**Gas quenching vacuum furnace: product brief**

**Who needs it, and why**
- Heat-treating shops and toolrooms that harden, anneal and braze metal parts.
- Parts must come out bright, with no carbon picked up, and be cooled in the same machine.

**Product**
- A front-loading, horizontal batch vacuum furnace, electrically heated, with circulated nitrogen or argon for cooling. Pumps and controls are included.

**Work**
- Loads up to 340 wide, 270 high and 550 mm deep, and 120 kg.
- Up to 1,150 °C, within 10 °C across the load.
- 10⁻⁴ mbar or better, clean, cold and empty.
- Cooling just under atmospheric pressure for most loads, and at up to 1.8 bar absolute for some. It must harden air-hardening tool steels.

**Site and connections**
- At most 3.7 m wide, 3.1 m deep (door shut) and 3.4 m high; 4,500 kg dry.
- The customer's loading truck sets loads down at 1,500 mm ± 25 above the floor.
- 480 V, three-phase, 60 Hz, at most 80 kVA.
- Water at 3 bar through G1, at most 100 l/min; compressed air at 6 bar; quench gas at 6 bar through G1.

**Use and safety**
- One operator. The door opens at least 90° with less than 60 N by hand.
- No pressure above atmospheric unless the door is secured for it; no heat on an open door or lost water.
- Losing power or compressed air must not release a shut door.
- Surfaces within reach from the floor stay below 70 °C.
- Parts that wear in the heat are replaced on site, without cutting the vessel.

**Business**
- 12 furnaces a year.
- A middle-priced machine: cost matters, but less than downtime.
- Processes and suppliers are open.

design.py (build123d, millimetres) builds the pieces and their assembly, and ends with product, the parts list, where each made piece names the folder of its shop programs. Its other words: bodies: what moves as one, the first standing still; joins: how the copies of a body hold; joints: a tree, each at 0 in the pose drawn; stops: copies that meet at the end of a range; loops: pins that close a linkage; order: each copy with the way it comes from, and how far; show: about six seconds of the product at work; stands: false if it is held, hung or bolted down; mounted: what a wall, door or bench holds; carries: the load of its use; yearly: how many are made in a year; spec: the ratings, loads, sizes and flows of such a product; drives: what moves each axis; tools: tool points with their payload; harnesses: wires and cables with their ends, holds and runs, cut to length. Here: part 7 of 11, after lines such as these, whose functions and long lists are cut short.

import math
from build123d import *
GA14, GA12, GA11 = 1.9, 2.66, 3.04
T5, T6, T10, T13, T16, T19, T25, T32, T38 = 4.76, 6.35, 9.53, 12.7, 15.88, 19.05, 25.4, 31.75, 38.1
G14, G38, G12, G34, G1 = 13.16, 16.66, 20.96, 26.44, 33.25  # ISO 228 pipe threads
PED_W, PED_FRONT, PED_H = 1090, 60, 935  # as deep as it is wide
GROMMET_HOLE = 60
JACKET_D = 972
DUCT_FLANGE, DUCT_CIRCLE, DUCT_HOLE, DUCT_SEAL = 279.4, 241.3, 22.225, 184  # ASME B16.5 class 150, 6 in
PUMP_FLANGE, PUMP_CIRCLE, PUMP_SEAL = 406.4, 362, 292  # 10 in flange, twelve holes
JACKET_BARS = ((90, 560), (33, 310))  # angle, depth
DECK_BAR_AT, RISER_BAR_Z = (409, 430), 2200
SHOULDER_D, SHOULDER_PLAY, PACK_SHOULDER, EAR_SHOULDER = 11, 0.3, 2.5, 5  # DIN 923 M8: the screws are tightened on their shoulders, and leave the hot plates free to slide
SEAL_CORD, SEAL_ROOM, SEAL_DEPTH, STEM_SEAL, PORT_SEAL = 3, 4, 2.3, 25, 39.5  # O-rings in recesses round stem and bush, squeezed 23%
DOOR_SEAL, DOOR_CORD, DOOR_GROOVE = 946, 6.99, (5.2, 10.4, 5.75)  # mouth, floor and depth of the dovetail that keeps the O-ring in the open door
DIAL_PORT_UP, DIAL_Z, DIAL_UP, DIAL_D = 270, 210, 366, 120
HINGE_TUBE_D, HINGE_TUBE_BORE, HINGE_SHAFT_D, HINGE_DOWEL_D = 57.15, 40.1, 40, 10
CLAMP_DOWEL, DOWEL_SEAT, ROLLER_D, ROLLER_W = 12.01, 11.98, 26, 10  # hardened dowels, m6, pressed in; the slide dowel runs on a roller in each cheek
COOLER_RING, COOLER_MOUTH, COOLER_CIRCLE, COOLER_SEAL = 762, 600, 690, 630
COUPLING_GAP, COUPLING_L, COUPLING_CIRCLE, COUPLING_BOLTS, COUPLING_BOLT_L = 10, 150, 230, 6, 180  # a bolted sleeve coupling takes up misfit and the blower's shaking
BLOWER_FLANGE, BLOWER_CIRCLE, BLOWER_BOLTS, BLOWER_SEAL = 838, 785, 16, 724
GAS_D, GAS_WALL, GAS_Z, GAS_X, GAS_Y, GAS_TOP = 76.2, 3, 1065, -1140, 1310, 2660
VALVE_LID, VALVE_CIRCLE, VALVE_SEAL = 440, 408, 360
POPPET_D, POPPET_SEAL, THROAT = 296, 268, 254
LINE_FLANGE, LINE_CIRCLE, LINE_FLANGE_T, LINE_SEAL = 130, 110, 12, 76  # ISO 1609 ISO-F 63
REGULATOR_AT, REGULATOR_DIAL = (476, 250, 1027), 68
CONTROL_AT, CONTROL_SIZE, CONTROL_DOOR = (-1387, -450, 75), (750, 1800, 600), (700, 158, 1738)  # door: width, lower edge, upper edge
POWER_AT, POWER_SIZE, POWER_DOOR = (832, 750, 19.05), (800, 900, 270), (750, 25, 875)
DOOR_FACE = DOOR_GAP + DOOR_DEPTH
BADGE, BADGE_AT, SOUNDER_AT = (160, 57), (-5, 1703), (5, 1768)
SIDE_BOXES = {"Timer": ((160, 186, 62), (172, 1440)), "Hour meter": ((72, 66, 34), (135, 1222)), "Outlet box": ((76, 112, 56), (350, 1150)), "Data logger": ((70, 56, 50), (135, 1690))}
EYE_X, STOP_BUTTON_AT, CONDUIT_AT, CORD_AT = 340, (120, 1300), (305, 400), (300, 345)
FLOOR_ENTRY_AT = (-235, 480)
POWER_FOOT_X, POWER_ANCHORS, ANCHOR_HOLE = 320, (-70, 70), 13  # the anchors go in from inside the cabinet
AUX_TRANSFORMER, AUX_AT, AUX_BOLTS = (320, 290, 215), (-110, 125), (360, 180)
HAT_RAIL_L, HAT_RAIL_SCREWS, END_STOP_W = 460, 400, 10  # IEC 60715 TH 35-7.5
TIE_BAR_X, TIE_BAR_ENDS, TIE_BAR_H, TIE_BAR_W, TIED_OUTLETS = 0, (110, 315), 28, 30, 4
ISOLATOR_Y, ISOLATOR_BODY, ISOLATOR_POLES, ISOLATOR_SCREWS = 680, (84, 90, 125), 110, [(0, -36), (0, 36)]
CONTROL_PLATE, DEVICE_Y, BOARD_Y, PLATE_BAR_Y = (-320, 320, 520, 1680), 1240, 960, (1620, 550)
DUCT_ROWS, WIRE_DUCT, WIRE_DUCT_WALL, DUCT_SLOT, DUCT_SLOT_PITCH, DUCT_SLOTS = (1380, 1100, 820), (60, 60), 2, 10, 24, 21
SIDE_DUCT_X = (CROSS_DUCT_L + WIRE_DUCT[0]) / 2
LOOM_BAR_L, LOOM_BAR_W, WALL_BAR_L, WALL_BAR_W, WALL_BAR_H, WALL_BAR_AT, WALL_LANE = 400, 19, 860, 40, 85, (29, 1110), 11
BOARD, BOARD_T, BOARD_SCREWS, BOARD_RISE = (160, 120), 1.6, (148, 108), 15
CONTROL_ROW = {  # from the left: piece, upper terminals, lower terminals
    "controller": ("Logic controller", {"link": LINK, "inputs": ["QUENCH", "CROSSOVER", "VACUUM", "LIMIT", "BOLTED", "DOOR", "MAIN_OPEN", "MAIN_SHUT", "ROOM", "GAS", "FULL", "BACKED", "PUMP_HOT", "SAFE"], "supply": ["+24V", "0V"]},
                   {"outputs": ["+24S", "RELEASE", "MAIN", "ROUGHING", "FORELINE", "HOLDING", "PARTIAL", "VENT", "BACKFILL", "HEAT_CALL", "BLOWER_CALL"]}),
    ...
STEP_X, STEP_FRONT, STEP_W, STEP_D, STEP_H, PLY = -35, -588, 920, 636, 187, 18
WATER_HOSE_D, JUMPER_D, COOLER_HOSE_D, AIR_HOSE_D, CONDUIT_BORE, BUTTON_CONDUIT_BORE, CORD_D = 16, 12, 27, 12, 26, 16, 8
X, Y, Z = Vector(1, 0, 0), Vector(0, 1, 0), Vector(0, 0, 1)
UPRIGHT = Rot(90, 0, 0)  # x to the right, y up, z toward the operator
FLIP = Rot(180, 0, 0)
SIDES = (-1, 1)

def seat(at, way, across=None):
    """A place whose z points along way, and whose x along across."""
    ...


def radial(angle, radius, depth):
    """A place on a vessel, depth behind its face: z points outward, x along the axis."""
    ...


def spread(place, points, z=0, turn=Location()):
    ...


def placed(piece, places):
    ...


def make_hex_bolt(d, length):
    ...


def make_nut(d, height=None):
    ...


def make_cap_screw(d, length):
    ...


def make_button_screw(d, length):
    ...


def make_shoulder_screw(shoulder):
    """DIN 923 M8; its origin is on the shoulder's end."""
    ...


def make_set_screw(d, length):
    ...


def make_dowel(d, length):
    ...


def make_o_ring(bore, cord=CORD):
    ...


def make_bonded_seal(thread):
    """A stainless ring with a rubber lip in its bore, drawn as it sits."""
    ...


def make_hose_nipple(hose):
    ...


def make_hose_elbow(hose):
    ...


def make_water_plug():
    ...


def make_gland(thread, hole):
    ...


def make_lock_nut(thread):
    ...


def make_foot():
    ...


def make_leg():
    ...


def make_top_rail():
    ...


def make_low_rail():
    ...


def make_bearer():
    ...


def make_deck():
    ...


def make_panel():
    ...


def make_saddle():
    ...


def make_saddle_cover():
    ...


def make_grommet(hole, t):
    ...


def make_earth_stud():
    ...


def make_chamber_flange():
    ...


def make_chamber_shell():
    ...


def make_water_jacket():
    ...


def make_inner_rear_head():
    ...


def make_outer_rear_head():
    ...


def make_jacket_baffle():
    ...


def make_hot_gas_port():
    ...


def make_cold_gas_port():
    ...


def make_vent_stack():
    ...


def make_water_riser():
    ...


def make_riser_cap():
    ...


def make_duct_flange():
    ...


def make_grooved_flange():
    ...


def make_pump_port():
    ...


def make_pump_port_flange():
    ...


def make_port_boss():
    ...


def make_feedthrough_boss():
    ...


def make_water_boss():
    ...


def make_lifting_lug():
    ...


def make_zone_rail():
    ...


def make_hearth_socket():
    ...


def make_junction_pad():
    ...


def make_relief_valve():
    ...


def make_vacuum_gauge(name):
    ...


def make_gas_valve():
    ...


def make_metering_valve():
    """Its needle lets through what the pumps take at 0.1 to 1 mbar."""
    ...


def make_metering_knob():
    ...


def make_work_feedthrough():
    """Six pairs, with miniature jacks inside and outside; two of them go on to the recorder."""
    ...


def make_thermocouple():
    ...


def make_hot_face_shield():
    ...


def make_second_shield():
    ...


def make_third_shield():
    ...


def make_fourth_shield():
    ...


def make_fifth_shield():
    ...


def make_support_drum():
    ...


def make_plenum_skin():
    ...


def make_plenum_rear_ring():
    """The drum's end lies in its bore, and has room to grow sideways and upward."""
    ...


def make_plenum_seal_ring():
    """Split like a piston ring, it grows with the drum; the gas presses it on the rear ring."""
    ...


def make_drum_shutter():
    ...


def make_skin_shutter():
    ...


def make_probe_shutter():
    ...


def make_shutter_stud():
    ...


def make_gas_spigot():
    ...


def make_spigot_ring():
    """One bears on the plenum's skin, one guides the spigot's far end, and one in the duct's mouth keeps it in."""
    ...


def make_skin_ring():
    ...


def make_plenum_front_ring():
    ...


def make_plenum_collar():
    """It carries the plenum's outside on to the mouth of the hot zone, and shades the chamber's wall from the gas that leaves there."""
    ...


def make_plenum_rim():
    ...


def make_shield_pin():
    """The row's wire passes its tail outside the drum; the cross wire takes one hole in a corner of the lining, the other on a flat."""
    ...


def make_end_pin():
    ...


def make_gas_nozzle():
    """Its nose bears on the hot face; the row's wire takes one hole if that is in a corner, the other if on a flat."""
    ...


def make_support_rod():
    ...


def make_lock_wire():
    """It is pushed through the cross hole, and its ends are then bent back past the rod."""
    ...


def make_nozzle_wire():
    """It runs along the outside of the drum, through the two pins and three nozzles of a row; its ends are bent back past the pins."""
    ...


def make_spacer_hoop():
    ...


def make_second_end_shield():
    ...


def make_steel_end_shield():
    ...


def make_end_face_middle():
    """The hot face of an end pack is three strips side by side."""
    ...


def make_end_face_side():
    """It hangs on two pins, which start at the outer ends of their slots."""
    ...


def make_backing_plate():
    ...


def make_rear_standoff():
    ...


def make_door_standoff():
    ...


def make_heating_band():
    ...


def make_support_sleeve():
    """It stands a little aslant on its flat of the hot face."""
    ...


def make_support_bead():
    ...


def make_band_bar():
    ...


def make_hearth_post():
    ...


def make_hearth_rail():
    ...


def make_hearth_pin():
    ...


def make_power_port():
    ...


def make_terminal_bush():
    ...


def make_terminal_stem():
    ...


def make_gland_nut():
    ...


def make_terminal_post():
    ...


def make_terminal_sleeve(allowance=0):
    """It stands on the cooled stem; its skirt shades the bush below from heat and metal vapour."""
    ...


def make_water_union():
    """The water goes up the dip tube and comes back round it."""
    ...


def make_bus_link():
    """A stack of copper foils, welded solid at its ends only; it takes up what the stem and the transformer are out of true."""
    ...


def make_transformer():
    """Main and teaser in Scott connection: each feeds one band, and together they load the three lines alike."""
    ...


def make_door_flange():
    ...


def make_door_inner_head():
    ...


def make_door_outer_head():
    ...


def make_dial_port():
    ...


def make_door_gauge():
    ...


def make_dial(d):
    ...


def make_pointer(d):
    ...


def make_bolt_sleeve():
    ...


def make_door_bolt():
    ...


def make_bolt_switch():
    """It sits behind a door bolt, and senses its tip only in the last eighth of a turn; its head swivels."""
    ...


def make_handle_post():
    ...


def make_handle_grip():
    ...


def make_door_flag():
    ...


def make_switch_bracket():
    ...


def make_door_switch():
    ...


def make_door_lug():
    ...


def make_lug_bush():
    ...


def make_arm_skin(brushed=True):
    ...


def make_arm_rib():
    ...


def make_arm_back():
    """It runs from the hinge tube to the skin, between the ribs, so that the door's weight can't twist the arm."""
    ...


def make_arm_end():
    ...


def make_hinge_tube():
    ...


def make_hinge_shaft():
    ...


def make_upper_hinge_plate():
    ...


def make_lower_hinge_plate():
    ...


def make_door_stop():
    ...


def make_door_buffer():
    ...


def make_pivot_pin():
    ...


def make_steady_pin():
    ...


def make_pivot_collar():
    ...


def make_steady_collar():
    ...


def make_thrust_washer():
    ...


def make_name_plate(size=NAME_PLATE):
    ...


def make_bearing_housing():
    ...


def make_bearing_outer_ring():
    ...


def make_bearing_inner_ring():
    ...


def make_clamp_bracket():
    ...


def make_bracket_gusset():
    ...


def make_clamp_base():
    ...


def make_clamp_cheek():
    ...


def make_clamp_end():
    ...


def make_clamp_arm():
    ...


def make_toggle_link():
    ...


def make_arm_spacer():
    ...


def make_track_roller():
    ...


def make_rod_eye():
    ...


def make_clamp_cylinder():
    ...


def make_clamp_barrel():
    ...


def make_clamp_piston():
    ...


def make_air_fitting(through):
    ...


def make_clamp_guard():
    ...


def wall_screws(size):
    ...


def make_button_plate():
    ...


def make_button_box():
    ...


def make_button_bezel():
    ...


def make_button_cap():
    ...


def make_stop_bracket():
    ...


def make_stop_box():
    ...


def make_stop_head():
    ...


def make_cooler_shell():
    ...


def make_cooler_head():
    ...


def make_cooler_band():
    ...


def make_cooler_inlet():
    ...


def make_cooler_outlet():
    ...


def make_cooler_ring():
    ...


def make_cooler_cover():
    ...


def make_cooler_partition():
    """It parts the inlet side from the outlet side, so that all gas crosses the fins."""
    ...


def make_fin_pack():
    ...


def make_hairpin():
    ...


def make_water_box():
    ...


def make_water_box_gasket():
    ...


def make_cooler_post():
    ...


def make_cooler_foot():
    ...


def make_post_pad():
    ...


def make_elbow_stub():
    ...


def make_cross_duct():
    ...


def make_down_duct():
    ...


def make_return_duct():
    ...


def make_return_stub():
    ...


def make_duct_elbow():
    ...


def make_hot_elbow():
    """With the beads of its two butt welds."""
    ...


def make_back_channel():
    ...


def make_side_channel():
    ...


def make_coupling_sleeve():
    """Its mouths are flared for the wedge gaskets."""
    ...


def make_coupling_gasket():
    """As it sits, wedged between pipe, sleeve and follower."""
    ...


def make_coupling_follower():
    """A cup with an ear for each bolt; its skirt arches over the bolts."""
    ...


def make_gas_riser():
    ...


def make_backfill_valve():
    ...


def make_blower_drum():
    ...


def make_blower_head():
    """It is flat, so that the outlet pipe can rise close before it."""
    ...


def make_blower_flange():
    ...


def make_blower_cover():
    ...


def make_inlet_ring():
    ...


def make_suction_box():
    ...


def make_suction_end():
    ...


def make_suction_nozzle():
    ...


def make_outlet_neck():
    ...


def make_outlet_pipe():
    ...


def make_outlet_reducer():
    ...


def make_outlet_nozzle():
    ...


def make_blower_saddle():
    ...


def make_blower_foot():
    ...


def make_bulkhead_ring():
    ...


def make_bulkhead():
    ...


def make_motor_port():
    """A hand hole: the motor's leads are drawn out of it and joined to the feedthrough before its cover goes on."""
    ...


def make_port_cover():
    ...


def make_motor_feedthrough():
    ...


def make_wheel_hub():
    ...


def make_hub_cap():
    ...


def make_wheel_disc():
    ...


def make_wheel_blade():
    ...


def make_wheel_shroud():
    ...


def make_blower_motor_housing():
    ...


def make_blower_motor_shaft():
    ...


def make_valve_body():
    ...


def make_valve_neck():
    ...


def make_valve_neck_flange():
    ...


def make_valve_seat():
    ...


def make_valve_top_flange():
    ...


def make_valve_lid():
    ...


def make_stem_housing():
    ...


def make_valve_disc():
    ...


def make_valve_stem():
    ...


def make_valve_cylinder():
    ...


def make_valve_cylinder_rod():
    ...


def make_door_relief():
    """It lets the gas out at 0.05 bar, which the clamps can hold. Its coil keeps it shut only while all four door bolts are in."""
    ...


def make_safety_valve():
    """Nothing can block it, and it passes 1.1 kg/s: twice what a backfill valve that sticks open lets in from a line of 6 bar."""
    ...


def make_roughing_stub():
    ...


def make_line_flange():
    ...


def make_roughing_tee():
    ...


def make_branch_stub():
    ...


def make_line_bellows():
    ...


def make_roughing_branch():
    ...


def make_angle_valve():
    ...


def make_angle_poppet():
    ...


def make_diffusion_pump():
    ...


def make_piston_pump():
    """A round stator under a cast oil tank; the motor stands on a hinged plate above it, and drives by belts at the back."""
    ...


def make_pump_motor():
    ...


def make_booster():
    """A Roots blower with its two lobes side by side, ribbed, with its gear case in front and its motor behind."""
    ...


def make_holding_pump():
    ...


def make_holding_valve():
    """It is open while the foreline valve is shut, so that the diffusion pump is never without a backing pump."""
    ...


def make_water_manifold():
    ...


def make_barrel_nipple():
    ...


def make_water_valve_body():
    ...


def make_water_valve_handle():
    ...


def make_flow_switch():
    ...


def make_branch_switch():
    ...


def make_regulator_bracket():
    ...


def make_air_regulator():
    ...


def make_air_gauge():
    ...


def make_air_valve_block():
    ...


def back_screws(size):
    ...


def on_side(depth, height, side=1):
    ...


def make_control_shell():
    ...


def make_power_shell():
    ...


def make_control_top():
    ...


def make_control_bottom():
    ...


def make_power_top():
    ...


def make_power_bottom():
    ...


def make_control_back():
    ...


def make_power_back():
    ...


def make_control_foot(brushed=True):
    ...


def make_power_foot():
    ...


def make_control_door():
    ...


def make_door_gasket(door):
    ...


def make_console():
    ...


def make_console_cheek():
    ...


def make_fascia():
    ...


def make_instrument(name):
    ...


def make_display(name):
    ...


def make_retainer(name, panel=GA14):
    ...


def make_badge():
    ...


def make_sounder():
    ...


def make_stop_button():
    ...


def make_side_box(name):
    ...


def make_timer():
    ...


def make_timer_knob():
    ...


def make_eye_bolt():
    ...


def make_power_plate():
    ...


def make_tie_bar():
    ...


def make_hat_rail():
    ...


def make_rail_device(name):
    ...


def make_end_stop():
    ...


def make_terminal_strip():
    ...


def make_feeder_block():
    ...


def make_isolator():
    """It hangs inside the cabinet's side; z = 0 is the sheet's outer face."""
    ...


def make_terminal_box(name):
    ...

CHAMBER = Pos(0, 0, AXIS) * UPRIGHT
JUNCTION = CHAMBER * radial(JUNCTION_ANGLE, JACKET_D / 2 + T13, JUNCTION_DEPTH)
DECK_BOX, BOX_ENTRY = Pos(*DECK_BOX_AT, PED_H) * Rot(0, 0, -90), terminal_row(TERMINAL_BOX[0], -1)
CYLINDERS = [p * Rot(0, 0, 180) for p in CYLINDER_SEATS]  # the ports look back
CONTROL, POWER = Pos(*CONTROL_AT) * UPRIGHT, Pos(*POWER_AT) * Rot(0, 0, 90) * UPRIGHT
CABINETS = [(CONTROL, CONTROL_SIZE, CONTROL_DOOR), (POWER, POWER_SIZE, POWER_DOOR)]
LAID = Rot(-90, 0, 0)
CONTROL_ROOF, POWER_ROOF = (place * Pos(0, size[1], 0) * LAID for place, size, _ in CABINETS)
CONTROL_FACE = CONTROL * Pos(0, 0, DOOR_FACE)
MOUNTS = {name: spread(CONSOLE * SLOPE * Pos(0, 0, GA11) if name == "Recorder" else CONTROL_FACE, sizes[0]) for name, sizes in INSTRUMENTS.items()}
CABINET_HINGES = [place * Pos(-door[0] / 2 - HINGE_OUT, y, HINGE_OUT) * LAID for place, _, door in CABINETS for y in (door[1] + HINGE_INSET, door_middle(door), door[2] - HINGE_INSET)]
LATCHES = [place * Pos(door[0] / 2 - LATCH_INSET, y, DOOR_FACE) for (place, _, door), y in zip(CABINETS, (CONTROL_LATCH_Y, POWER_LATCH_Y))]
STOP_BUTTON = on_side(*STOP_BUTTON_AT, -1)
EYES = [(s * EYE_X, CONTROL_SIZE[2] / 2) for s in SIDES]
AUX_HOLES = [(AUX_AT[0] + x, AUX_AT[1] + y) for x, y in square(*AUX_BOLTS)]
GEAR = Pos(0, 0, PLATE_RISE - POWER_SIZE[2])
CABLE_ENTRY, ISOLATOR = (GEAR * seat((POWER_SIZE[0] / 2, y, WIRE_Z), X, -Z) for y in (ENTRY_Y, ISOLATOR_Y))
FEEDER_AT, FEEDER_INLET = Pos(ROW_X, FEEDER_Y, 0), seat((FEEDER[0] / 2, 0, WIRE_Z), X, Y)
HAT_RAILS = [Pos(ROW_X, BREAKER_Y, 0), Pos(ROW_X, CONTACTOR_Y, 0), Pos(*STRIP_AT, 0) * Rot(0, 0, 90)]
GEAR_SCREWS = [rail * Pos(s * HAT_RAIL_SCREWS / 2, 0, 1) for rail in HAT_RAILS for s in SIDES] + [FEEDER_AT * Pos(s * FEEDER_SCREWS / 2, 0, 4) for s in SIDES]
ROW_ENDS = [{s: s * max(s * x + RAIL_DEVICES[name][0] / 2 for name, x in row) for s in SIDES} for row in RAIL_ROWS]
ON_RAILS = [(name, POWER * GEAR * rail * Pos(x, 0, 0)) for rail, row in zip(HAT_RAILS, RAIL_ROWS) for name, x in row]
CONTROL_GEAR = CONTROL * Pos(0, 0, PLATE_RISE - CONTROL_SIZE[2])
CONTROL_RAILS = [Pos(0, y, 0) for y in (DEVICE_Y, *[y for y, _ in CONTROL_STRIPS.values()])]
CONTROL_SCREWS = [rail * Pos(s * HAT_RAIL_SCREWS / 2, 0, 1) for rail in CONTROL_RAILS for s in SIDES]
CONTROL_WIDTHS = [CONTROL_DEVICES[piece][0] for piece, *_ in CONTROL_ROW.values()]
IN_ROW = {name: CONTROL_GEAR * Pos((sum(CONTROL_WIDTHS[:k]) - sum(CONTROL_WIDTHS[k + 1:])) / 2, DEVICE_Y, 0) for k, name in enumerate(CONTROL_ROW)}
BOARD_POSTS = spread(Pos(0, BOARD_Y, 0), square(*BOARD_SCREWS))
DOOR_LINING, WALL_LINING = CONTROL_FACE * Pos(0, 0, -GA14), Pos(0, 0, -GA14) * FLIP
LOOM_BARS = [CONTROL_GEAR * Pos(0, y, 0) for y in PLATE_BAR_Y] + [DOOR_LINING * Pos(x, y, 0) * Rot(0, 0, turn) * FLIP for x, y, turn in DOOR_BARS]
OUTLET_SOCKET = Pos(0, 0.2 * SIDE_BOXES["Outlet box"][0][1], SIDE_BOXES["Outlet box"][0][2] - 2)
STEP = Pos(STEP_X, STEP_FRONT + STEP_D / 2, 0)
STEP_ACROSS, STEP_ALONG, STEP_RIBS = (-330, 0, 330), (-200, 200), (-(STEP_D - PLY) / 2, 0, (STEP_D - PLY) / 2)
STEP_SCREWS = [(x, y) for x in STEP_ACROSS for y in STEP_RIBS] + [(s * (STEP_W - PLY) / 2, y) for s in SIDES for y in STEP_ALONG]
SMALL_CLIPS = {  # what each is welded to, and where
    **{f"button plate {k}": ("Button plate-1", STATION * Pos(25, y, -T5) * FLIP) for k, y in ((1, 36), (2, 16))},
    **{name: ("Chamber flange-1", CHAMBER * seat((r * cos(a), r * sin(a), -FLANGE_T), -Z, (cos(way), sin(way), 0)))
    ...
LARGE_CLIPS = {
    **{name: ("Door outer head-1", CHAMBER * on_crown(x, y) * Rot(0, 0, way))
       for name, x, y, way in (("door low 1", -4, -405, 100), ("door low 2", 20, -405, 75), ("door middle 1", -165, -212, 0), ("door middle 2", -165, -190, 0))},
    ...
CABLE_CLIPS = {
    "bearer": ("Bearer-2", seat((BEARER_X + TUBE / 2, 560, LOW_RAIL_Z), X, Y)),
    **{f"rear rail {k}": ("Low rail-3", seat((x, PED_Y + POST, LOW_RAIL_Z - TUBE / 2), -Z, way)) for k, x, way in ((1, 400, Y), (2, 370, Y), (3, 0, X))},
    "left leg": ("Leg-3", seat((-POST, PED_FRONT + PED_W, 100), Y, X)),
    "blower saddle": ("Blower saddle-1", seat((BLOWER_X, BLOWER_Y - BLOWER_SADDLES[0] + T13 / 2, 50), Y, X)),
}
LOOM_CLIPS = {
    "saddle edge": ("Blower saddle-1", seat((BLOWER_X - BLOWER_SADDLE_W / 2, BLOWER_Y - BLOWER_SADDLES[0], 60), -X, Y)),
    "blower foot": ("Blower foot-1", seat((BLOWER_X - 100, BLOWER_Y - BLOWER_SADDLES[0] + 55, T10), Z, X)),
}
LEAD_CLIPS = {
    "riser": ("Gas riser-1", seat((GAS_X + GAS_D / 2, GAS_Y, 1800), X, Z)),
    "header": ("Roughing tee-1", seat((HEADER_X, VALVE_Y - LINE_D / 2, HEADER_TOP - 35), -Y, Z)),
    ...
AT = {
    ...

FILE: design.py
    "Badge": [CONTROL_FACE * Pos(*BADGE_AT, 0)],
    "Vacuum controller": MOUNTS["Vacuum controller"],
    "Vacuum controller display": MOUNTS["Vacuum controller"],
    "Vacuum controller retainer": MOUNTS["Vacuum controller"],
    "Operator panel": MOUNTS["Operator panel"],
    "Operator panel display": MOUNTS["Operator panel"],
    "Operator panel retainer": MOUNTS["Operator panel"],
    "Programmer": MOUNTS["Programmer"],
    "Programmer display": MOUNTS["Programmer"],
    "Programmer retainer": MOUNTS["Programmer"],
    "Limit controller": MOUNTS["Limit controller"],
    "Limit controller display": MOUNTS["Limit controller"],
    "Limit controller retainer": MOUNTS["Limit controller"],
    "Panel meter": MOUNTS["Panel meter"],
    "Panel meter display": MOUNTS["Panel meter"],
    "Panel meter retainer": MOUNTS["Panel meter"],
    "Recorder": MOUNTS["Recorder"],
    "Recorder display": MOUNTS["Recorder"],
    "Recorder retainer": MOUNTS["Recorder"],
    "Sounder": [CONTROL * Pos(*SOUNDER_AT, 0)],
    "Stop button": [CONTROL * STOP_BUTTON],
    "Panel nut": [p * Pos(0, 0, -GA14) * FLIP for p in (*LATCHES, CONTROL * Pos(*SOUNDER_AT, 0), CONTROL * STOP_BUTTON)],
    "Timer": [CONTROL * on_side(*SIDE_BOXES["Timer"][1])],
    "Hour meter": [CONTROL * on_side(*SIDE_BOXES["Hour meter"][1])],
    "Outlet box": [CONTROL * on_side(*SIDE_BOXES["Outlet box"][1])],
    "Data logger": [CONTROL * on_side(*SIDE_BOXES["Data logger"][1])],
    "Timer knob": [CONTROL * on_side(*SIDE_BOXES["Timer"][1]) * Pos(0, 0, SIDE_BOXES["Timer"][0][2] + 3)],
    "Box screw": [CONTROL * p for size, at in SIDE_BOXES.values() for p in spread(on_side(*at), wall_screws(size), -GA14, FLIP)],
    "Eye bolt": spread(CONTROL_ROOF, EYES),
    "Eye nut": spread(CONTROL_ROOF, EYES, -GA14, FLIP),
    "Conduit gland": [CONTROL_ROOF * Pos(*CONDUIT_AT, 0), JUNCTION * BOX_ENTRY],
    "Conduit nut": [CONTROL_ROOF * Pos(*CONDUIT_AT, -GA14) * FLIP],
    "Cord gland": [CONTROL_ROOF * Pos(*CORD_AT, 0)],
    "Cord nut": [CONTROL_ROOF * Pos(*CORD_AT, -GA14) * FLIP],
    "Power foot": [Pos(POWER_AT[0] - POWER_SIZE[2] / 2, POWER_AT[1] + s * POWER_FOOT_X, 0) for s in SIDES],
    "Power bottom": [POWER * LAID],
    "Power shell": [POWER],
    "Power top": [POWER_ROOF * Pos(0, 0, -GA14)],
    "Power back": [POWER * Pos(0, 0, -POWER_SIZE[2])],
    "Power plate": [POWER * GEAR],
    "Tie bar": [POWER * GEAR * Pos(TIE_BAR_X, 0, 0)],
    "Hat rail": [POWER * GEAR * rail for rail in HAT_RAILS] + [CONTROL_GEAR * rail for rail in CONTROL_RAILS],
    "Gear screw": [POWER * GEAR * place for place in GEAR_SCREWS] + [CONTROL_GEAR * place for place in CONTROL_SCREWS],
    "End stop": [POWER * GEAR * rail * Pos(ends[s] + s * END_STOP_W / 2, 0, 0) for s in SIDES for rail, ends in zip(HAT_RAILS, ROW_ENDS)]
                + [CONTROL_GEAR * Pos(s * (sum(CONTROL_WIDTHS) + END_STOP_W) / 2, DEVICE_Y, 0) for s in SIDES],
    "Feeder block": [POWER * GEAR * FEEDER_AT],
    "Heater breaker": [place for name, place in ON_RAILS if name == "Heater breaker"],
    "Blower breaker": [place for name, place in ON_RAILS if name == "Blower breaker"],
    "Pump breaker": [place for name, place in ON_RAILS if name == "Pump breaker"],
    "Control breaker": [place for name, place in ON_RAILS if name == "Control breaker"],
    "Large contactor": [place for name, place in ON_RAILS if name == "Large contactor"],
    "Small contactor": [place for name, place in ON_RAILS if name == "Small contactor"],
    "Soft starter": [place for name, place in ON_RAILS if name == "Soft starter"],
    "Terminal strip": [POWER * GEAR * HAT_RAILS[2]],
    "Isolator": [POWER * ISOLATOR],
    "Isolator handle": [POWER * ISOLATOR],
    "Isolator screw": spread(POWER * ISOLATOR, ISOLATOR_SCREWS),
    "Cable entry": [POWER * CABLE_ENTRY],
    "Power door": [POWER],
    "Power gasket": [POWER],
    "Control transformer": [POWER_ROOF * Pos(*AUX_AT, 0)],
    "Case bolt": spread(POWER_ROOF, AUX_HOLES, 3),
    "Case nut": spread(POWER_ROOF, AUX_HOLES, -GA14, FLIP),
    "Back screw": [p for place, size, _ in CABINETS for p in spread(place, back_screws(size), -size[2] - GA14, FLIP)],
    "Hinge pin half": CABINET_HINGES,
    "Hinge eye half": CABINET_HINGES,
    "Latch body": LATCHES,
    "Latch handle": LATCHES,
    "Latch tongue": [p * Pos(0, 0, -DOOR_FACE - GA14) for p in LATCHES],
    "Tongue screw": [p * Pos(0, 0, -DOOR_FACE - GA14 - 4) * FLIP for p in LATCHES],
    # Step
    "Step front": [STEP * Pos(0, y, 0) * UPRIGHT for y in STEP_RIBS],
    "Step side": [STEP * seat((s * (STEP_W - PLY) / 2, 0, 0), X, Y) for s in SIDES],
    "Step top": [STEP * Pos(0, 0, STEP_H)],
    "Step screw": spread(STEP, STEP_SCREWS, STEP_H),
    # Control gear
    "Control plate": [CONTROL_GEAR],
    "Loom bar": LOOM_BARS,
    "Cable bar": [CHAMBER * radial(angle, JACKET_D / 2, depth) for angle, depth in JACKET_BARS] + [seat((*DECK_BAR_AT, PED_H), Z, Y), seat((GAS_X, GAS_Y + GAS_D / 2, RISER_BAR_Z), Y, Z)],
    "Wall bar": [CONTROL * on_side(*WALL_BAR_AT, -1) * Rot(0, 0, 90) * WALL_LINING],
    "Slotted trunking": [CONTROL_GEAR * Pos(0, y, 0) for y in DUCT_ROWS],
    "Side trunking": [CONTROL_GEAR * Pos(s * SIDE_DUCT_X, DUCT_ROWS[1], 0) * Rot(0, 0, s * 90) for s in SIDES],
    "Logic controller": [IN_ROW["controller"]],
    "Extension module": [IN_ROW["module"]],
    "Safety relay": [IN_ROW["safety relay"]],
    "DC supply": [IN_ROW["24 V supply"]],
    "Branch breaker": [IN_ROW[name] for name, (piece, *_) in CONTROL_ROW.items() if piece == "Branch breaker"],
    "Outlet breaker": [IN_ROW["outlet breaker"]],
    "Upper strip": [CONTROL_GEAR * CONTROL_RAILS[1]],
    "Lower strip": [CONTROL_GEAR * CONTROL_RAILS[2]],
    "Heat board": [CONTROL_GEAR * Pos(0, BOARD_Y, BOARD_RISE)],
    "Board standoff": [CONTROL_GEAR * post for post in BOARD_POSTS],
    "Board screw": [CONTROL_GEAR * post * Pos(0, 0, BOARD_RISE + BOARD_T) for post in BOARD_POSTS],
    "Floor grommet": [CONTROL * LAID * Pos(*FLOOR_ENTRY_AT, 0)],
    "Logger adapter": [CONTROL * on_side(*SIDE_BOXES["Outlet box"][1]) * OUTLET_SOCKET],
    "Junction lid": [JUNCTION],
    "Deck box": [DECK_BOX],
    "Deck box lid": [DECK_BOX],
    "Clamp switches": CYLINDERS[2:],
    "Clamp sensor": [p * Rot(0, 0, -90) for p in CYLINDERS[:2]],
    # Hose clips
    "Small clip": [place for _, place in SMALL_CLIPS.values()],
    "Large clip": [place for _, place in LARGE_CLIPS.values()],
    "Cable clip": [place for _, place in CABLE_CLIPS.values()],
    "Loom clip": [place for _, place in LOOM_CLIPS.values()],
    "Lead clip": [place for _, place in LEAD_CLIPS.values()],
}

# A part that serves in several places is one piece; the copies of its other uses follow its own, in this order
ALSO = {"Box screw": ["Guard screw", "Isolator screw", "Switch screw", "Regulator screw"], "Back screw": ["Gear screw", "Fascia screw"], "Junction screw": ["Air block screw", "Tongue screw"],
        "Panel screw": ["Case bolt"], "Line bolt": ["Zone screw"], "Transformer bolt": ["Cylinder screw"], "Lid bolt": ["Post bolt"], "Blower bolt": ["Cooler bolt", "Motor bolt", "Wheel bolt"],
        "Earth nut": ["Case nut"], "Post nut": ["Eye nut", "Coupling nut"], "Arm dowel": ["Slide dowel"], "Large clip": ["Cable clip"], "Feedthrough boss": ["Stack socket"], "Skin ring": ["Keeper ring"],
        "Lock wire": ["Pin wire", "End wire", "Hearth wire"], "Bulkhead bolt": ["Bus bolt"], "Ring screw": ["Collar screw"]}


def all_places(piece):
    return [place for use in (piece, *ALSO[piece]) for place in AT[use]]


if __name__ == "__main__":
    assembly = Compound(children=[
        *placed(make_foot(), AT["Foot"]),  # Foot
        *placed(make_leg(), AT["Leg"]),  # Leg
        *placed(make_top_rail(), AT["Top rail"]),  # Top rail
        *placed(make_low_rail(), AT["Low rail"]),  # Low rail
        *placed(make_bearer(), AT["Bearer"]),  # Bearer
        *placed(make_deck(), AT["Deck"]),  # Deck
        *placed(make_saddle(), AT["Saddle"]),  # Saddle
        *placed(make_panel(), AT["Panel"]),  # Panel
        *placed(make_button_screw(8, 16), all_places("Panel screw")),  # Panel screw
        *placed(make_saddle_cover(), AT["Saddle cover"]),  # Saddle cover
        *placed(make_grommet(GROMMET_HOLE, T6), AT["Deck grommet"]),  # Deck grommet
        *placed(make_earth_stud(), AT["Earth stud"]),  # Earth stud
        *placed(make_nut(8), all_places("Earth nut")),  # Earth nut
        *placed(make_chamber_flange(), AT["Chamber flange"]),  # Chamber flange
        *placed(make_chamber_shell(), AT["Chamber shell"]),  # Chamber shell
        *placed(make_inner_rear_head(), AT["Inner rear head"]),  # Inner rear head
        *placed(make_jacket_baffle(), AT["Jacket baffle"]),  # Jacket baffle
        *placed(make_water_jacket(), AT["Water jacket"]),  # Water jacket
        *placed(make_outer_rear_head(), AT["Outer rear head"]),  # Outer rear head
        *placed(make_hot_gas_port(), AT["Hot gas port"]),  # Hot gas port
        *placed(make_cold_gas_port(), AT["Cold gas port"]),  # Cold gas port
        *placed(make_pump_port(), AT["Pump port"]),  # Pump port
        *placed(make_pump_port_flange(), AT["Pump port flange"]),  # Pump port flange
        *placed(make_power_port(), AT["Power port"]),  # Power port
        *placed(make_port_boss(), AT["Port boss"]),  # Port boss
        *placed(make_water_boss(), AT["Water boss"]),  # Water boss
        *placed(make_vent_stack(), AT["Vent stack"]),  # Vent stack
        *placed(make_relief_valve(), AT["Relief valve"]),  # Relief valve
        *placed(make_feedthrough_boss(), all_places("Feedthrough boss")),  # Feedthrough boss
        *placed(make_work_feedthrough(), AT["Work feedthrough"]),  # Work feedthrough
        *placed(make_bonded_seal(G12), AT["Port seal"]),  # Port seal
        *placed(make_bonded_seal(G1), AT["Large port seal"]),  # Large port seal
        *placed(make_water_riser(), AT["Water riser"]),  # Water riser
        *placed(make_riser_cap(), AT["Riser cap"]),  # Riser cap
        *placed(make_lifting_lug(), AT["Lifting lug"]),  # Lifting lug
        *placed(make_zone_rail(), AT["Zone rail"]),  # Zone rail
        *placed(make_hearth_socket(), AT["Hearth socket"]),  # Hearth socket
        *placed(make_junction_pad(), AT["Junction pad"]),  # Junction pad
        *placed(make_terminal_box("Junction box"), AT["Junction box"]),  # Junction box
        *placed(make_cap_screw(6, 12), all_places("Junction screw")),  # Junction screw
        *placed(make_thermocouple(), AT["Thermocouple"]),  # Thermocouple
        *placed(make_vacuum_gauge("Rough vacuum gauge"), AT["Rough vacuum gauge"]),  # Rough vacuum gauge
        *placed(make_vacuum_gauge("Cold cathode gauge"), AT["Cold cathode gauge"]),  # Cold cathode gauge
        *placed(make_vacuum_gauge("Pressure switch"), AT["Pressure switch"]),  # Pressure switch
        *placed(make_gas_valve(), AT["Gas valve"]),  # Gas valve
        *placed(make_metering_valve(), AT["Metering valve"]),  # Metering valve
        *placed(make_metering_knob(), AT["Metering knob"]),  # Metering knob
        *placed(make_support_drum(), AT["Support drum"]),  # Support drum
        *placed(make_hot_face_shield(), AT["Hot face shield"]),  # Hot face shield
        *placed(make_second_shield(), AT["Second shield"]),  # Second shield
        *placed(make_third_shield(), AT["Third shield"]),  # Third shield
        *placed(make_fourth_shield(), AT["Fourth shield"]),  # Fourth shield
        *placed(make_fifth_shield(), AT["Fifth shield"]),  # Fifth shield
        *placed(make_plenum_skin(), AT["Plenum skin"]),  # Plenum skin
        *placed(make_plenum_front_ring(), AT["Plenum front ring"]),  # Plenum front ring
        *placed(make_plenum_collar(), AT["Plenum collar"]),  # Plenum collar
        *placed(make_plenum_rim(), AT["Plenum rim"]),  # Plenum rim
        *placed(make_plenum_rear_ring(), AT["Plenum rear ring"]),  # Plenum rear ring
        *placed(make_skin_ring(), all_places("Skin ring")),  # Skin ring
        *placed(make_plenum_seal_ring(), AT["Plenum seal ring"]),  # Plenum seal ring
        *placed(make_drum_shutter(), AT["Drum shutter"]),  # Drum shutter
        *placed(make_skin_shutter(), AT["Skin shutter"]),  # Skin shutter
        *placed(make_probe_shutter(), AT["Probe shutter"]),  # Probe shutter
        *placed(make_shutter_stud(), AT["Shutter stud"]),  # Shutter stud
        *placed(make_gas_spigot(), AT["Gas spigot"]),  # Gas spigot
        *placed(make_spigot_ring(), AT["Spigot ring"]),  # Spigot ring
        *placed(make_shoulder_screw(EAR_SHOULDER), AT["Ear screw"]),  # Ear screw
        *placed(make_shield_pin(), AT["Shield pin"]),  # Shield pin
        *placed(make_end_pin(), AT["End pin"]),  # End pin
        *placed(make_gas_nozzle(), AT["Gas nozzle"]),  # Gas nozzle
        *placed(make_support_rod(), AT["Support rod"]),  # Support rod
        *placed(make_lock_wire(), all_places("Lock wire")),  # Lock wire

        *placed(make_nozzle_wire(), AT["Nozzle wire"]),  # Nozzle wire
        *placed(make_support_sleeve(), AT["Support sleeve"]),  # Support sleeve
        *placed(make_support_bead(), AT["Support bead"]),  # Support bead
        *placed(make_heating_band(), AT["Heating band"]),  # Heating band
        *placed(make_band_bar(), AT["Band bar"]),  # Band bar
        *placed(make_nut(10), AT["Band nut"]),  # Band nut
        *placed(make_backing_plate(), AT["Backing plate"]),  # Backing plate
        *placed(make_end_face_middle(), AT["End face middle"]),  # End face middle
        *placed(make_end_face_side(), AT["End face side"]),  # End face side
        *placed(make_second_end_shield(), AT["Second end shield"]),  # Second end shield
        *placed(make_steel_end_shield(), AT["Steel end shield"]),  # Steel end shield
        *placed(make_spacer_hoop(), AT["Spacer hoop"]),  # Spacer hoop
        *placed(make_rear_standoff(), AT["Rear standoff"]),  # Rear standoff
        *placed(make_door_standoff(), AT["Door standoff"]),  # Door standoff
        *placed(make_shoulder_screw(PACK_SHOULDER), AT["Pack screw"]),  # Pack screw
        *placed(make_hearth_post(), AT["Hearth post"]),  # Hearth post
        *placed(make_hearth_rail(), AT["Hearth rail"]),  # Hearth rail
        *placed(make_hearth_pin(), AT["Hearth pin"]),  # Hearth pin
        *placed(make_terminal_bush(), AT["Terminal bush"]),  # Terminal bush
        *placed(make_o_ring(PORT_SEAL, SEAL_CORD), AT["Terminal seal"]),  # Terminal seal
        *placed(make_o_ring(STEM_SEAL, SEAL_CORD), AT["Stem seal"]),  # Stem seal
        *placed(make_terminal_stem(), AT["Terminal stem"]),  # Terminal stem
        *placed(make_terminal_post(), AT["Terminal post"]),  # Terminal post
        *placed(make_terminal_sleeve(), AT["Terminal sleeve"]),  # Terminal sleeve
        *placed(make_gland_nut(), AT["Gland nut"]),  # Gland nut
        *placed(make_nut(24, 12), AT["Bus nut"]),  # Bus nut
        *placed(make_bus_link(), AT["Bus link"]),  # Bus link
        *placed(make_water_union(), AT["Water union"]),  # Water union
        *placed(make_transformer(), AT["Transformer"]),  # Transformer
        *placed(make_hex_bolt(10, 25), all_places("Transformer bolt")),  # Transformer bolt
        *placed(make_door_flange(), AT["Door flange"]),  # Door flange
        *placed(make_door_inner_head(), AT["Door inner head"]),  # Door inner head
        *placed(make_door_outer_head(), AT["Door outer head"]),  # Door outer head
        *placed(make_o_ring(DOOR_SEAL, DOOR_CORD), AT["Door seal"]),  # Door seal
        *placed(make_door_lug(), AT["Door lug"]),  # Door lug
        *placed(make_lug_bush(), AT["Lug bush"]),  # Lug bush
        *placed(make_dial_port(), AT["Dial port"]),  # Dial port
        *placed(make_door_gauge(), AT["Door gauge"]),  # Door gauge
        *placed(make_bonded_seal(G14), AT["Gauge seal"]),  # Gauge seal
        *placed(make_dial(DIAL_D), AT["Door gauge dial"]),  # Door gauge dial
        *placed(make_pointer(DIAL_D), AT["Door gauge pointer"]),  # Door gauge pointer
        *placed(make_bolt_sleeve(), AT["Bolt sleeve"]),  # Bolt sleeve
        *placed(make_door_bolt(), AT["Door bolt"]),  # Door bolt
        *placed(make_bolt_switch(), AT["Bolt switch"]),  # Bolt switch
        *placed(make_handle_post(), AT["Handle post"]),  # Handle post
        *placed(make_handle_grip(), AT["Handle grip"]),  # Handle grip
        *placed(make_button_screw(6, 20), AT["Handle screw"]),  # Handle screw
        *placed(make_door_flag(), AT["Door flag"]),  # Door flag
        *placed(make_switch_bracket(), AT["Switch bracket"]),  # Switch bracket
        *placed(make_door_switch(), AT["Door switch"]),  # Door switch
        *placed(make_upper_hinge_plate(), AT["Upper hinge plate"]),  # Upper hinge plate
        *placed(make_lower_hinge_plate(), AT["Lower hinge plate"]),  # Lower hinge plate
        *placed(make_door_stop(), AT["Door stop"]),  # Door stop
        *placed(make_door_buffer(), AT["Door buffer"]),  # Door buffer
        *placed(make_bearing_housing(), AT["Bearing housing"]),  # Bearing housing
        *placed(make_bearing_outer_ring(), AT["Bearing outer ring"]),  # Bearing outer ring
        *placed(make_bearing_inner_ring(), AT["Bearing inner ring"]),  # Bearing inner ring
        *placed(make_hex_bolt(14, 40), AT["Bearing bolt"]),  # Bearing bolt
        *placed(make_set_screw(8, 8), all_places("Ring screw")),  # Ring screw
        *placed(make_hinge_shaft(), AT["Hinge shaft"]),  # Hinge shaft
        *placed(make_hinge_tube(), AT["Hinge tube"]),  # Hinge tube
        *placed(make_dowel(HINGE_DOWEL_D, 55), AT["Hinge dowel"]),  # Hinge dowel
        *placed(make_arm_skin(), AT["Arm skin"]),  # Arm skin
        *placed(make_arm_rib(), AT["Arm rib"]),  # Arm rib
        *placed(make_arm_back(), AT["Arm back"]),  # Arm back
        *placed(make_arm_end(), AT["Arm end"]),  # Arm end
        *placed(make_name_plate(), AT["Name plate"]),  # Name plate
        *placed(make_thrust_washer(), AT["Thrust washer"]),  # Thrust washer
        *placed(make_pivot_pin(), AT["Pivot pin"]),  # Pivot pin
        *placed(make_pivot_collar(), AT["Pivot collar"]),  # Pivot collar
        *placed(make_steady_pin(), AT["Steady pin"]),  # Steady pin
        *placed(make_steady_collar(), AT["Steady collar"]),  # Steady collar
        *placed(make_clamp_bracket(), AT["Clamp bracket"]),  # Clamp bracket
        *placed(make_bracket_gusset(), AT["Bracket gusset"]),  # Bracket gusset
        *placed(make_clamp_base(), AT["Clamp base"]),  # Clamp base
        *placed(make_clamp_cheek(), AT["Clamp cheek"]),  # Clamp cheek
        *placed(make_clamp_end(), AT["Clamp end"]),  # Clamp end
        *placed(make_cap_screw(8, 25), AT["Clamp screw"]),  # Clamp screw
        *placed(make_clamp_arm(), AT["Clamp arm"]),  # Clamp arm
        *placed(make_toggle_link(), AT["Toggle link"]),  # Toggle link
        *placed(make_arm_spacer(), AT["Arm spacer"]),  # Arm spacer
        *placed(make_rod_eye(), AT["Rod eye"]),  # Rod eye
        *placed(make_dowel(CLAMP_DOWEL, 55), all_places("Arm dowel")),  # Arm dowel
        *placed(make_dowel(CLAMP_DOWEL, 32), AT["Knee dowel"]),  # Knee dowel
        *placed(make_track_roller(), AT["Track roller"]),  # Track roller
        *placed(make_hex_bolt(10, 45), AT["Clamp spindle"]),  # Clamp spindle
        *placed(make_nut(10), AT["Spindle nut"]),  # Spindle nut
        *placed(make_clamp_cylinder(), AT["Clamp cylinder"]),  # Clamp cylinder
        *placed(make_clamp_barrel(), AT["Clamp barrel"]),  # Clamp barrel
        *placed(make_clamp_piston(), AT["Clamp piston"]),  # Clamp piston
        *placed(make_air_fitting(True), AT["Air tee"]),  # Air tee
        *placed(make_air_fitting(False), AT["Air elbow"]),  # Air elbow
        *placed(make_clamp_guard(), AT["Clamp guard"]),  # Clamp guard
        *placed(make_button_plate(), AT["Button plate"]),  # Button plate
        *placed(make_button_box(), AT["Button box"]),  # Button box
        *placed(make_button_bezel(), AT["Button bezel"]),  # Button bezel
        *placed(make_button_cap(), AT["Button cap"]),  # Button cap
        *placed(make_stop_bracket(), AT["Stop bracket"]),  # Stop bracket
        *placed(make_stop_box(), AT["Stop box"]),  # Stop box
        *placed(make_stop_head(), AT["Stop head"]),  # Stop head
        *placed(make_gland(25, 20.5), AT["Button gland"]),  # Button gland
        *placed(make_cooler_shell(), AT["Cooler shell"]),  # Cooler shell
        *placed(make_cooler_head(), AT["Cooler head"]),  # Cooler head
        *placed(make_cooler_band(), AT["Cooler band"]),  # Cooler band
        *placed(make_cooler_inlet(), AT["Cooler inlet"]),  # Cooler inlet
        *placed(make_cooler_outlet(), AT["Cooler outlet"]),  # Cooler outlet
        *placed(make_cooler_ring(), AT["Cooler ring"]),  # Cooler ring
        *placed(make_cooler_partition(), AT["Cooler partition"]),  # Cooler partition
        *placed(make_cooler_cover(), AT["Cooler cover"]),  # Cooler cover
        *placed(make_o_ring(COOLER_SEAL), AT["Cooler seal"]),  # Cooler seal
        *placed(make_fin_pack(), AT["Fin pack"]),  # Fin pack
        *placed(make_hairpin(), AT["Hairpin"]),  # Hairpin
        *placed(make_water_box_gasket(), AT["Water box gasket"]),  # Water box gasket
        *placed(make_water_box(), AT["Water box"]),  # Water box
        *placed(make_cap_screw(10, 55), AT["Water box screw"]),  # Water box screw
        *placed(make_cooler_post(), AT["Cooler post"]),  # Cooler post
        *placed(make_cooler_foot(), AT["Cooler foot"]),  # Cooler foot
        *placed(make_post_pad(), AT["Post pad"]),  # Post pad
        *placed(make_nut(12), all_places("Post nut")),  # Post nut
        *placed(make_grooved_flange(), AT["Grooved flange"]),  # Grooved flange
        *placed(make_duct_flange(), AT["Elbow flange"]),  # Elbow flange
        *placed(make_duct_flange(), AT["Duct flange"]),  # Duct flange
        *placed(make_o_ring(DUCT_SEAL), AT["Duct seal"]),  # Duct seal
        *placed(make_hex_bolt(20, 70), AT["Duct bolt"]),  # Duct bolt
        *placed(make_nut(20), AT["Duct nut"]),  # Duct nut
        *placed(make_elbow_stub(), AT["Elbow stub"]),  # Elbow stub
        *placed(make_hot_elbow(), AT["Hot elbow"]),  # Hot elbow
        *placed(make_back_channel(), AT["Back channel"]),  # Back channel
        *placed(make_side_channel(), AT["Side channel"]),  # Side channel
        *placed(make_duct_elbow(), AT["Duct elbow"]),  # Duct elbow
        *placed(make_cross_duct(), AT["Cross duct"]),  # Cross duct
        *placed(make_down_duct(), AT["Down duct"]),  # Down duct
        *placed(make_return_stub(), AT["Return stub"]),  # Return stub
        *placed(make_return_duct(), AT["Return duct"]),  # Return duct
        *placed(make_coupling_sleeve(), AT["Coupling sleeve"]),  # Coupling sleeve
        *placed(make_coupling_gasket(), AT["Coupling gasket"]),  # Coupling gasket
        *placed(make_coupling_follower(), AT["Coupling follower"]),  # Coupling follower
        *placed(make_hex_bolt(12, COUPLING_BOLT_L), AT["Coupling bolt"]),  # Coupling bolt
        *placed(make_gas_riser(), AT["Gas riser"]),  # Gas riser
        *placed(make_backfill_valve(), AT["Backfill valve"]),  # Backfill valve
        *placed(make_blower_foot(), AT["Blower foot"]),  # Blower foot
        *placed(make_blower_saddle(), AT["Blower saddle"]),  # Blower saddle
        *placed(make_blower_drum(), AT["Blower drum"]),  # Blower drum
        *placed(make_blower_head(), AT["Blower head"]),  # Blower head
        *placed(make_blower_flange(), AT["Blower flange"]),  # Blower flange
        *placed(make_outlet_neck(), AT["Outlet neck"]),  # Outlet neck
        *placed(make_outlet_pipe(), AT["Outlet pipe"]),  # Outlet pipe
        *placed(make_outlet_reducer(), AT["Outlet reducer"]),  # Outlet reducer
        *placed(make_outlet_nozzle(), AT["Outlet nozzle"]),  # Outlet nozzle
        *placed(make_motor_port(), AT["Motor port"]),  # Motor port
        *placed(make_port_cover(), AT["Port cover"]),  # Port cover
        *placed(make_motor_feedthrough(), AT["Motor feedthrough"]),  # Motor feedthrough
        *placed(make_bulkhead_ring(), AT["Bulkhead ring"]),  # Bulkhead ring
        *placed(make_bulkhead(), AT["Bulkhead"]),  # Bulkhead
        *placed(make_hex_bolt(12, 35), all_places("Bulkhead bolt")),  # Bulkhead bolt
        *placed(make_blower_motor_housing(), AT["Blower motor housing"]),  # Blower motor housing
        *placed(make_blower_motor_shaft(), AT["Blower motor shaft"]),  # Blower motor shaft
        *placed(make_wheel_hub(), AT["Wheel hub"]),  # Wheel hub
        *placed(make_hub_cap(), AT["Hub cap"]),  # Hub cap
        *placed(make_wheel_disc(), AT["Wheel disc"]),  # Wheel disc
        *placed(make_wheel_blade(), AT["Wheel blade"]),  # Wheel blade
        *placed(make_wheel_shroud(), AT["Wheel shroud"]),  # Wheel shroud
        *placed(make_blower_cover(), AT["Blower cover"]),  # Blower cover
        *placed(make_o_ring(BLOWER_SEAL), AT["Blower seal"]),  # Blower seal
        *placed(make_hex_bolt(16, 40), all_places("Blower bolt")),  # Blower bolt
        *placed(make_inlet_ring(), AT["Inlet ring"]),  # Inlet ring
        *placed(make_suction_box(), AT["Suction box"]),  # Suction box
        *placed(make_suction_end(), AT["Suction end"]),  # Suction end
        *placed(make_suction_nozzle(), AT["Suction nozzle"]),  # Suction nozzle
        *placed(make_valve_body(), AT["Valve body"]),  # Valve body
        *placed(make_valve_neck(), AT["Valve neck"]),  # Valve neck
        *placed(make_valve_neck_flange(), AT["Valve neck flange"]),  # Valve neck flange
        *placed(make_valve_seat(), AT["Valve seat"]),  # Valve seat
        *placed(make_valve_top_flange(), AT["Valve top flange"]),  # Valve top flange
        *placed(make_valve_lid(), AT["Valve lid"]),  # Valve lid
        *placed(make_o_ring(VALVE_SEAL), AT["Lid seal"]),  # Lid seal
        *placed(make_hex_bolt(12, 40), all_places("Lid bolt")),  # Lid bolt
        *placed(make_stem_housing(), AT["Stem housing"]),  # Stem housing
        *placed(make_o_ring(24.5, 3), AT["Rod seal"]),  # Rod seal
        *placed(make_valve_cylinder(), AT["Valve cylinder"]),  # Valve cylinder
        *placed(make_valve_cylinder_rod(), AT["Valve cylinder rod"]),  # Valve cylinder rod
        *placed(make_valve_stem(), AT["Valve stem"]),  # Valve stem
        *placed(make_valve_disc(), AT["Valve disc"]),  # Valve disc
        *placed(make_o_ring(POPPET_SEAL), AT["Disc seal"]),  # Disc seal
        *placed(make_door_relief(), AT["Door relief valve"]),  # Door relief valve
        *placed(make_safety_valve(), AT["Safety valve"]),  # Safety valve
        *placed(make_o_ring(PUMP_SEAL), AT["Pump seal"]),  # Pump seal
        *placed(make_hex_bolt(20, 50), AT["Neck bolt"]),  # Neck bolt
        *placed(make_diffusion_pump(), AT["Diffusion pump"]),  # Diffusion pump
        *placed(make_hex_bolt(20, 35), AT["Pump bolt"]),  # Pump bolt
        *placed(make_roughing_stub(), AT["Roughing stub"]),  # Roughing stub
        *placed(make_line_flange(), AT["Line flange"]),  # Line flange
        *placed(make_roughing_tee(), AT["Roughing tee"]),  # Roughing tee
        *placed(make_branch_stub(), AT["Branch stub"]),  # Branch stub
        *placed(make_line_bellows(), AT["Line bellows"]),  # Line bellows
        *placed(make_roughing_branch(), AT["Roughing branch"]),  # Roughing branch
        *placed(make_angle_valve(), AT["Angle valve"]),  # Angle valve
        *placed(make_angle_poppet(), AT["Angle poppet"]),  # Angle poppet
        *placed(make_o_ring(LINE_SEAL), AT["Line seal"]),  # Line seal
        *placed(make_hex_bolt(8, 25), all_places("Line bolt")),  # Line bolt
        *placed(make_piston_pump(), AT["Piston pump"]),  # Piston pump
        *placed(make_pump_motor(), AT["Pump motor"]),  # Pump motor
        *placed(make_booster(), AT["Booster"]),  # Booster
        *placed(make_holding_pump(), AT["Holding pump"]),  # Holding pump
        *placed(make_holding_valve(), AT["Holding valve"]),  # Holding valve
        *placed(make_water_manifold(), AT["Water manifold"]),  # Water manifold
        *placed(make_barrel_nipple(), AT["Barrel nipple"]),  # Barrel nipple
        *placed(make_water_valve_body(), AT["Water valve body"]),  # Water valve body
        *placed(make_water_valve_handle(), AT["Water valve handle"]),  # Water valve handle
        *placed(make_flow_switch(), AT["Flow switch"]),  # Flow switch
        *placed(make_branch_switch(), AT["Branch switch"]),  # Branch switch
        *placed(make_hose_elbow(WATER_HOSE_D), AT["Hose elbow"]),  # Hose elbow
        *placed(make_hose_elbow(JUMPER_D), AT["Jumper elbow"]),  # Jumper elbow
        *placed(make_hose_nipple(WATER_HOSE_D), AT["Hose nipple"]),  # Hose nipple
        *placed(make_hose_nipple(JUMPER_D), AT["Jumper nipple"]),  # Jumper nipple
        *placed(make_hose_nipple(COOLER_HOSE_D), AT["Cooler nipple"]),  # Cooler nipple
        *placed(make_water_plug(), AT["Water plug"]),  # Water plug
        *placed(make_regulator_bracket(), AT["Regulator bracket"]),  # Regulator bracket
        *placed(make_air_regulator(), AT["Air regulator"]),  # Air regulator
        *placed(make_air_gauge(), AT["Air gauge"]),  # Air gauge
        *placed(make_dial(REGULATOR_DIAL), AT["Air gauge dial"]),  # Air gauge dial
        *placed(make_pointer(REGULATOR_DIAL), AT["Air gauge pointer"]),  # Air gauge pointer
        *placed(make_air_valve_block(), AT["Air valve block"]),  # Air valve block
        *placed(make_control_foot(), AT["Control foot"]),  # Control foot
        *placed(make_control_bottom(), AT["Control bottom"]),  # Control bottom
        *placed(make_control_shell(), AT["Control shell"]),  # Control shell
        *placed(make_control_top(), AT["Control top"]),  # Control top
        *placed(make_control_back(), AT["Control back"]),  # Control back
        *placed(make_control_door(), AT["Control door"]),  # Control door
        *placed(make_door_gasket(CONTROL_DOOR), AT["Control gasket"]),  # Control gasket
        *placed(make_console(), AT["Console"]),  # Console
        *placed(make_console_cheek(), AT["Console cheek"]),  # Console cheek
        *placed(make_fascia(), AT["Fascia"]),  # Fascia
        *placed(make_badge(), AT["Badge"]),  # Badge
        *placed(make_instrument("Vacuum controller"), AT["Vacuum controller"]),  # Vacuum controller
        *placed(make_display("Vacuum controller"), AT["Vacuum controller display"]),  # Vacuum controller display
        *placed(make_retainer("Vacuum controller"), AT["Vacuum controller retainer"]),  # Vacuum controller retainer
        *placed(make_instrument("Operator panel"), AT["Operator panel"]),  # Operator panel
        *placed(make_display("Operator panel"), AT["Operator panel display"]),  # Operator panel display
        *placed(make_retainer("Operator panel"), AT["Operator panel retainer"]),  # Operator panel retainer
        *placed(make_instrument("Programmer"), AT["Programmer"]),  # Programmer
        *placed(make_display("Programmer"), AT["Programmer display"]),  # Programmer display
        *placed(make_retainer("Programmer"), AT["Programmer retainer"]),  # Programmer retainer
        *placed(make_instrument("Limit controller"), AT["Limit controller"]),  # Limit controller
        *placed(make_display("Limit controller"), AT["Limit controller display"]),  # Limit controller display
        *placed(make_retainer("Limit controller"), AT["Limit controller retainer"]),  # Limit controller retainer
        *placed(make_instrument("Panel meter"), AT["Panel meter"]),  # Panel meter
        *placed(make_display("Panel meter"), AT["Panel meter display"]),  # Panel meter display
        *placed(make_retainer("Panel meter"), AT["Panel meter retainer"]),  # Panel meter retainer
        *placed(make_instrument("Recorder"), AT["Recorder"]),  # Recorder
        *placed(make_display("Recorder"), AT["Recorder display"]),  # Recorder display
        *placed(make_retainer("Recorder", GA11), AT["Recorder retainer"]),  # Recorder retainer
        *placed(make_sounder(), AT["Sounder"]),  # Sounder
        *placed(make_stop_button(), AT["Stop button"]),  # Stop button
        *placed(make_lock_nut(22), AT["Panel nut"]),  # Panel nut
        *placed(make_timer(), AT["Timer"]),  # Timer
        *placed(make_side_box("Hour meter"), AT["Hour meter"]),  # Hour meter
        *placed(make_side_box("Outlet box"), AT["Outlet box"]),  # Outlet box
        *placed(make_side_box("Data logger"), AT["Data logger"]),  # Data logger
        *placed(make_timer_knob(), AT["Timer knob"]),  # Timer knob
        *placed(make_button_screw(5, 12), all_places("Box screw")),  # Box screw
        *placed(make_eye_bolt(), AT["Eye bolt"]),  # Eye bolt
        *placed(make_gland(40, 33), AT["Conduit gland"]),  # Conduit gland
        *placed(make_lock_nut(40), AT["Conduit nut"]),  # Conduit nut
        *placed(make_gland(16, CORD_D), AT["Cord gland"]),  # Cord gland
        *placed(make_lock_nut(16), AT["Cord nut"]),  # Cord nut
        *placed(make_power_foot(), AT["Power foot"]),  # Power foot
        *placed(make_power_bottom(), AT["Power bottom"]),  # Power bottom
        *placed(make_power_shell(), AT["Power shell"]),  # Power shell
        *placed(make_power_top(), AT["Power top"]),  # Power top
        *placed(make_power_back(), AT["Power back"]),  # Power back
        *placed(make_power_plate(), AT["Power plate"]),  # Power plate
        *placed(make_tie_bar(), AT["Tie bar"]),  # Tie bar
        *placed(make_hat_rail(), AT["Hat rail"]),  # Hat rail
        *placed(make_end_stop(), AT["End stop"]),  # End stop
        *placed(make_feeder_block(), AT["Feeder block"]),  # Feeder block
        *placed(make_rail_device("Heater breaker"), AT["Heater breaker"]),  # Heater breaker
        *placed(make_rail_device("Blower breaker"), AT["Blower breaker"]),  # Blower breaker
        *placed(make_rail_device("Pump breaker"), AT["Pump breaker"]),  # Pump breaker
        *placed(make_rail_device("Control breaker"), AT["Control breaker"]),  # Control breaker
        *placed(make_rail_device("Large contactor"), AT["Large contactor"]),  # Large contactor
        *placed(make_rail_device("Small contactor"), AT["Small contactor"]),  # Small contactor
        *placed(make_rail_device("Soft starter"), AT["Soft starter"]),  # Soft starter
        *placed(make_terminal_strip(), AT["Terminal strip"]),  # Terminal strip
        *placed(make_isolator(), AT["Isolator"]),  # Isolator
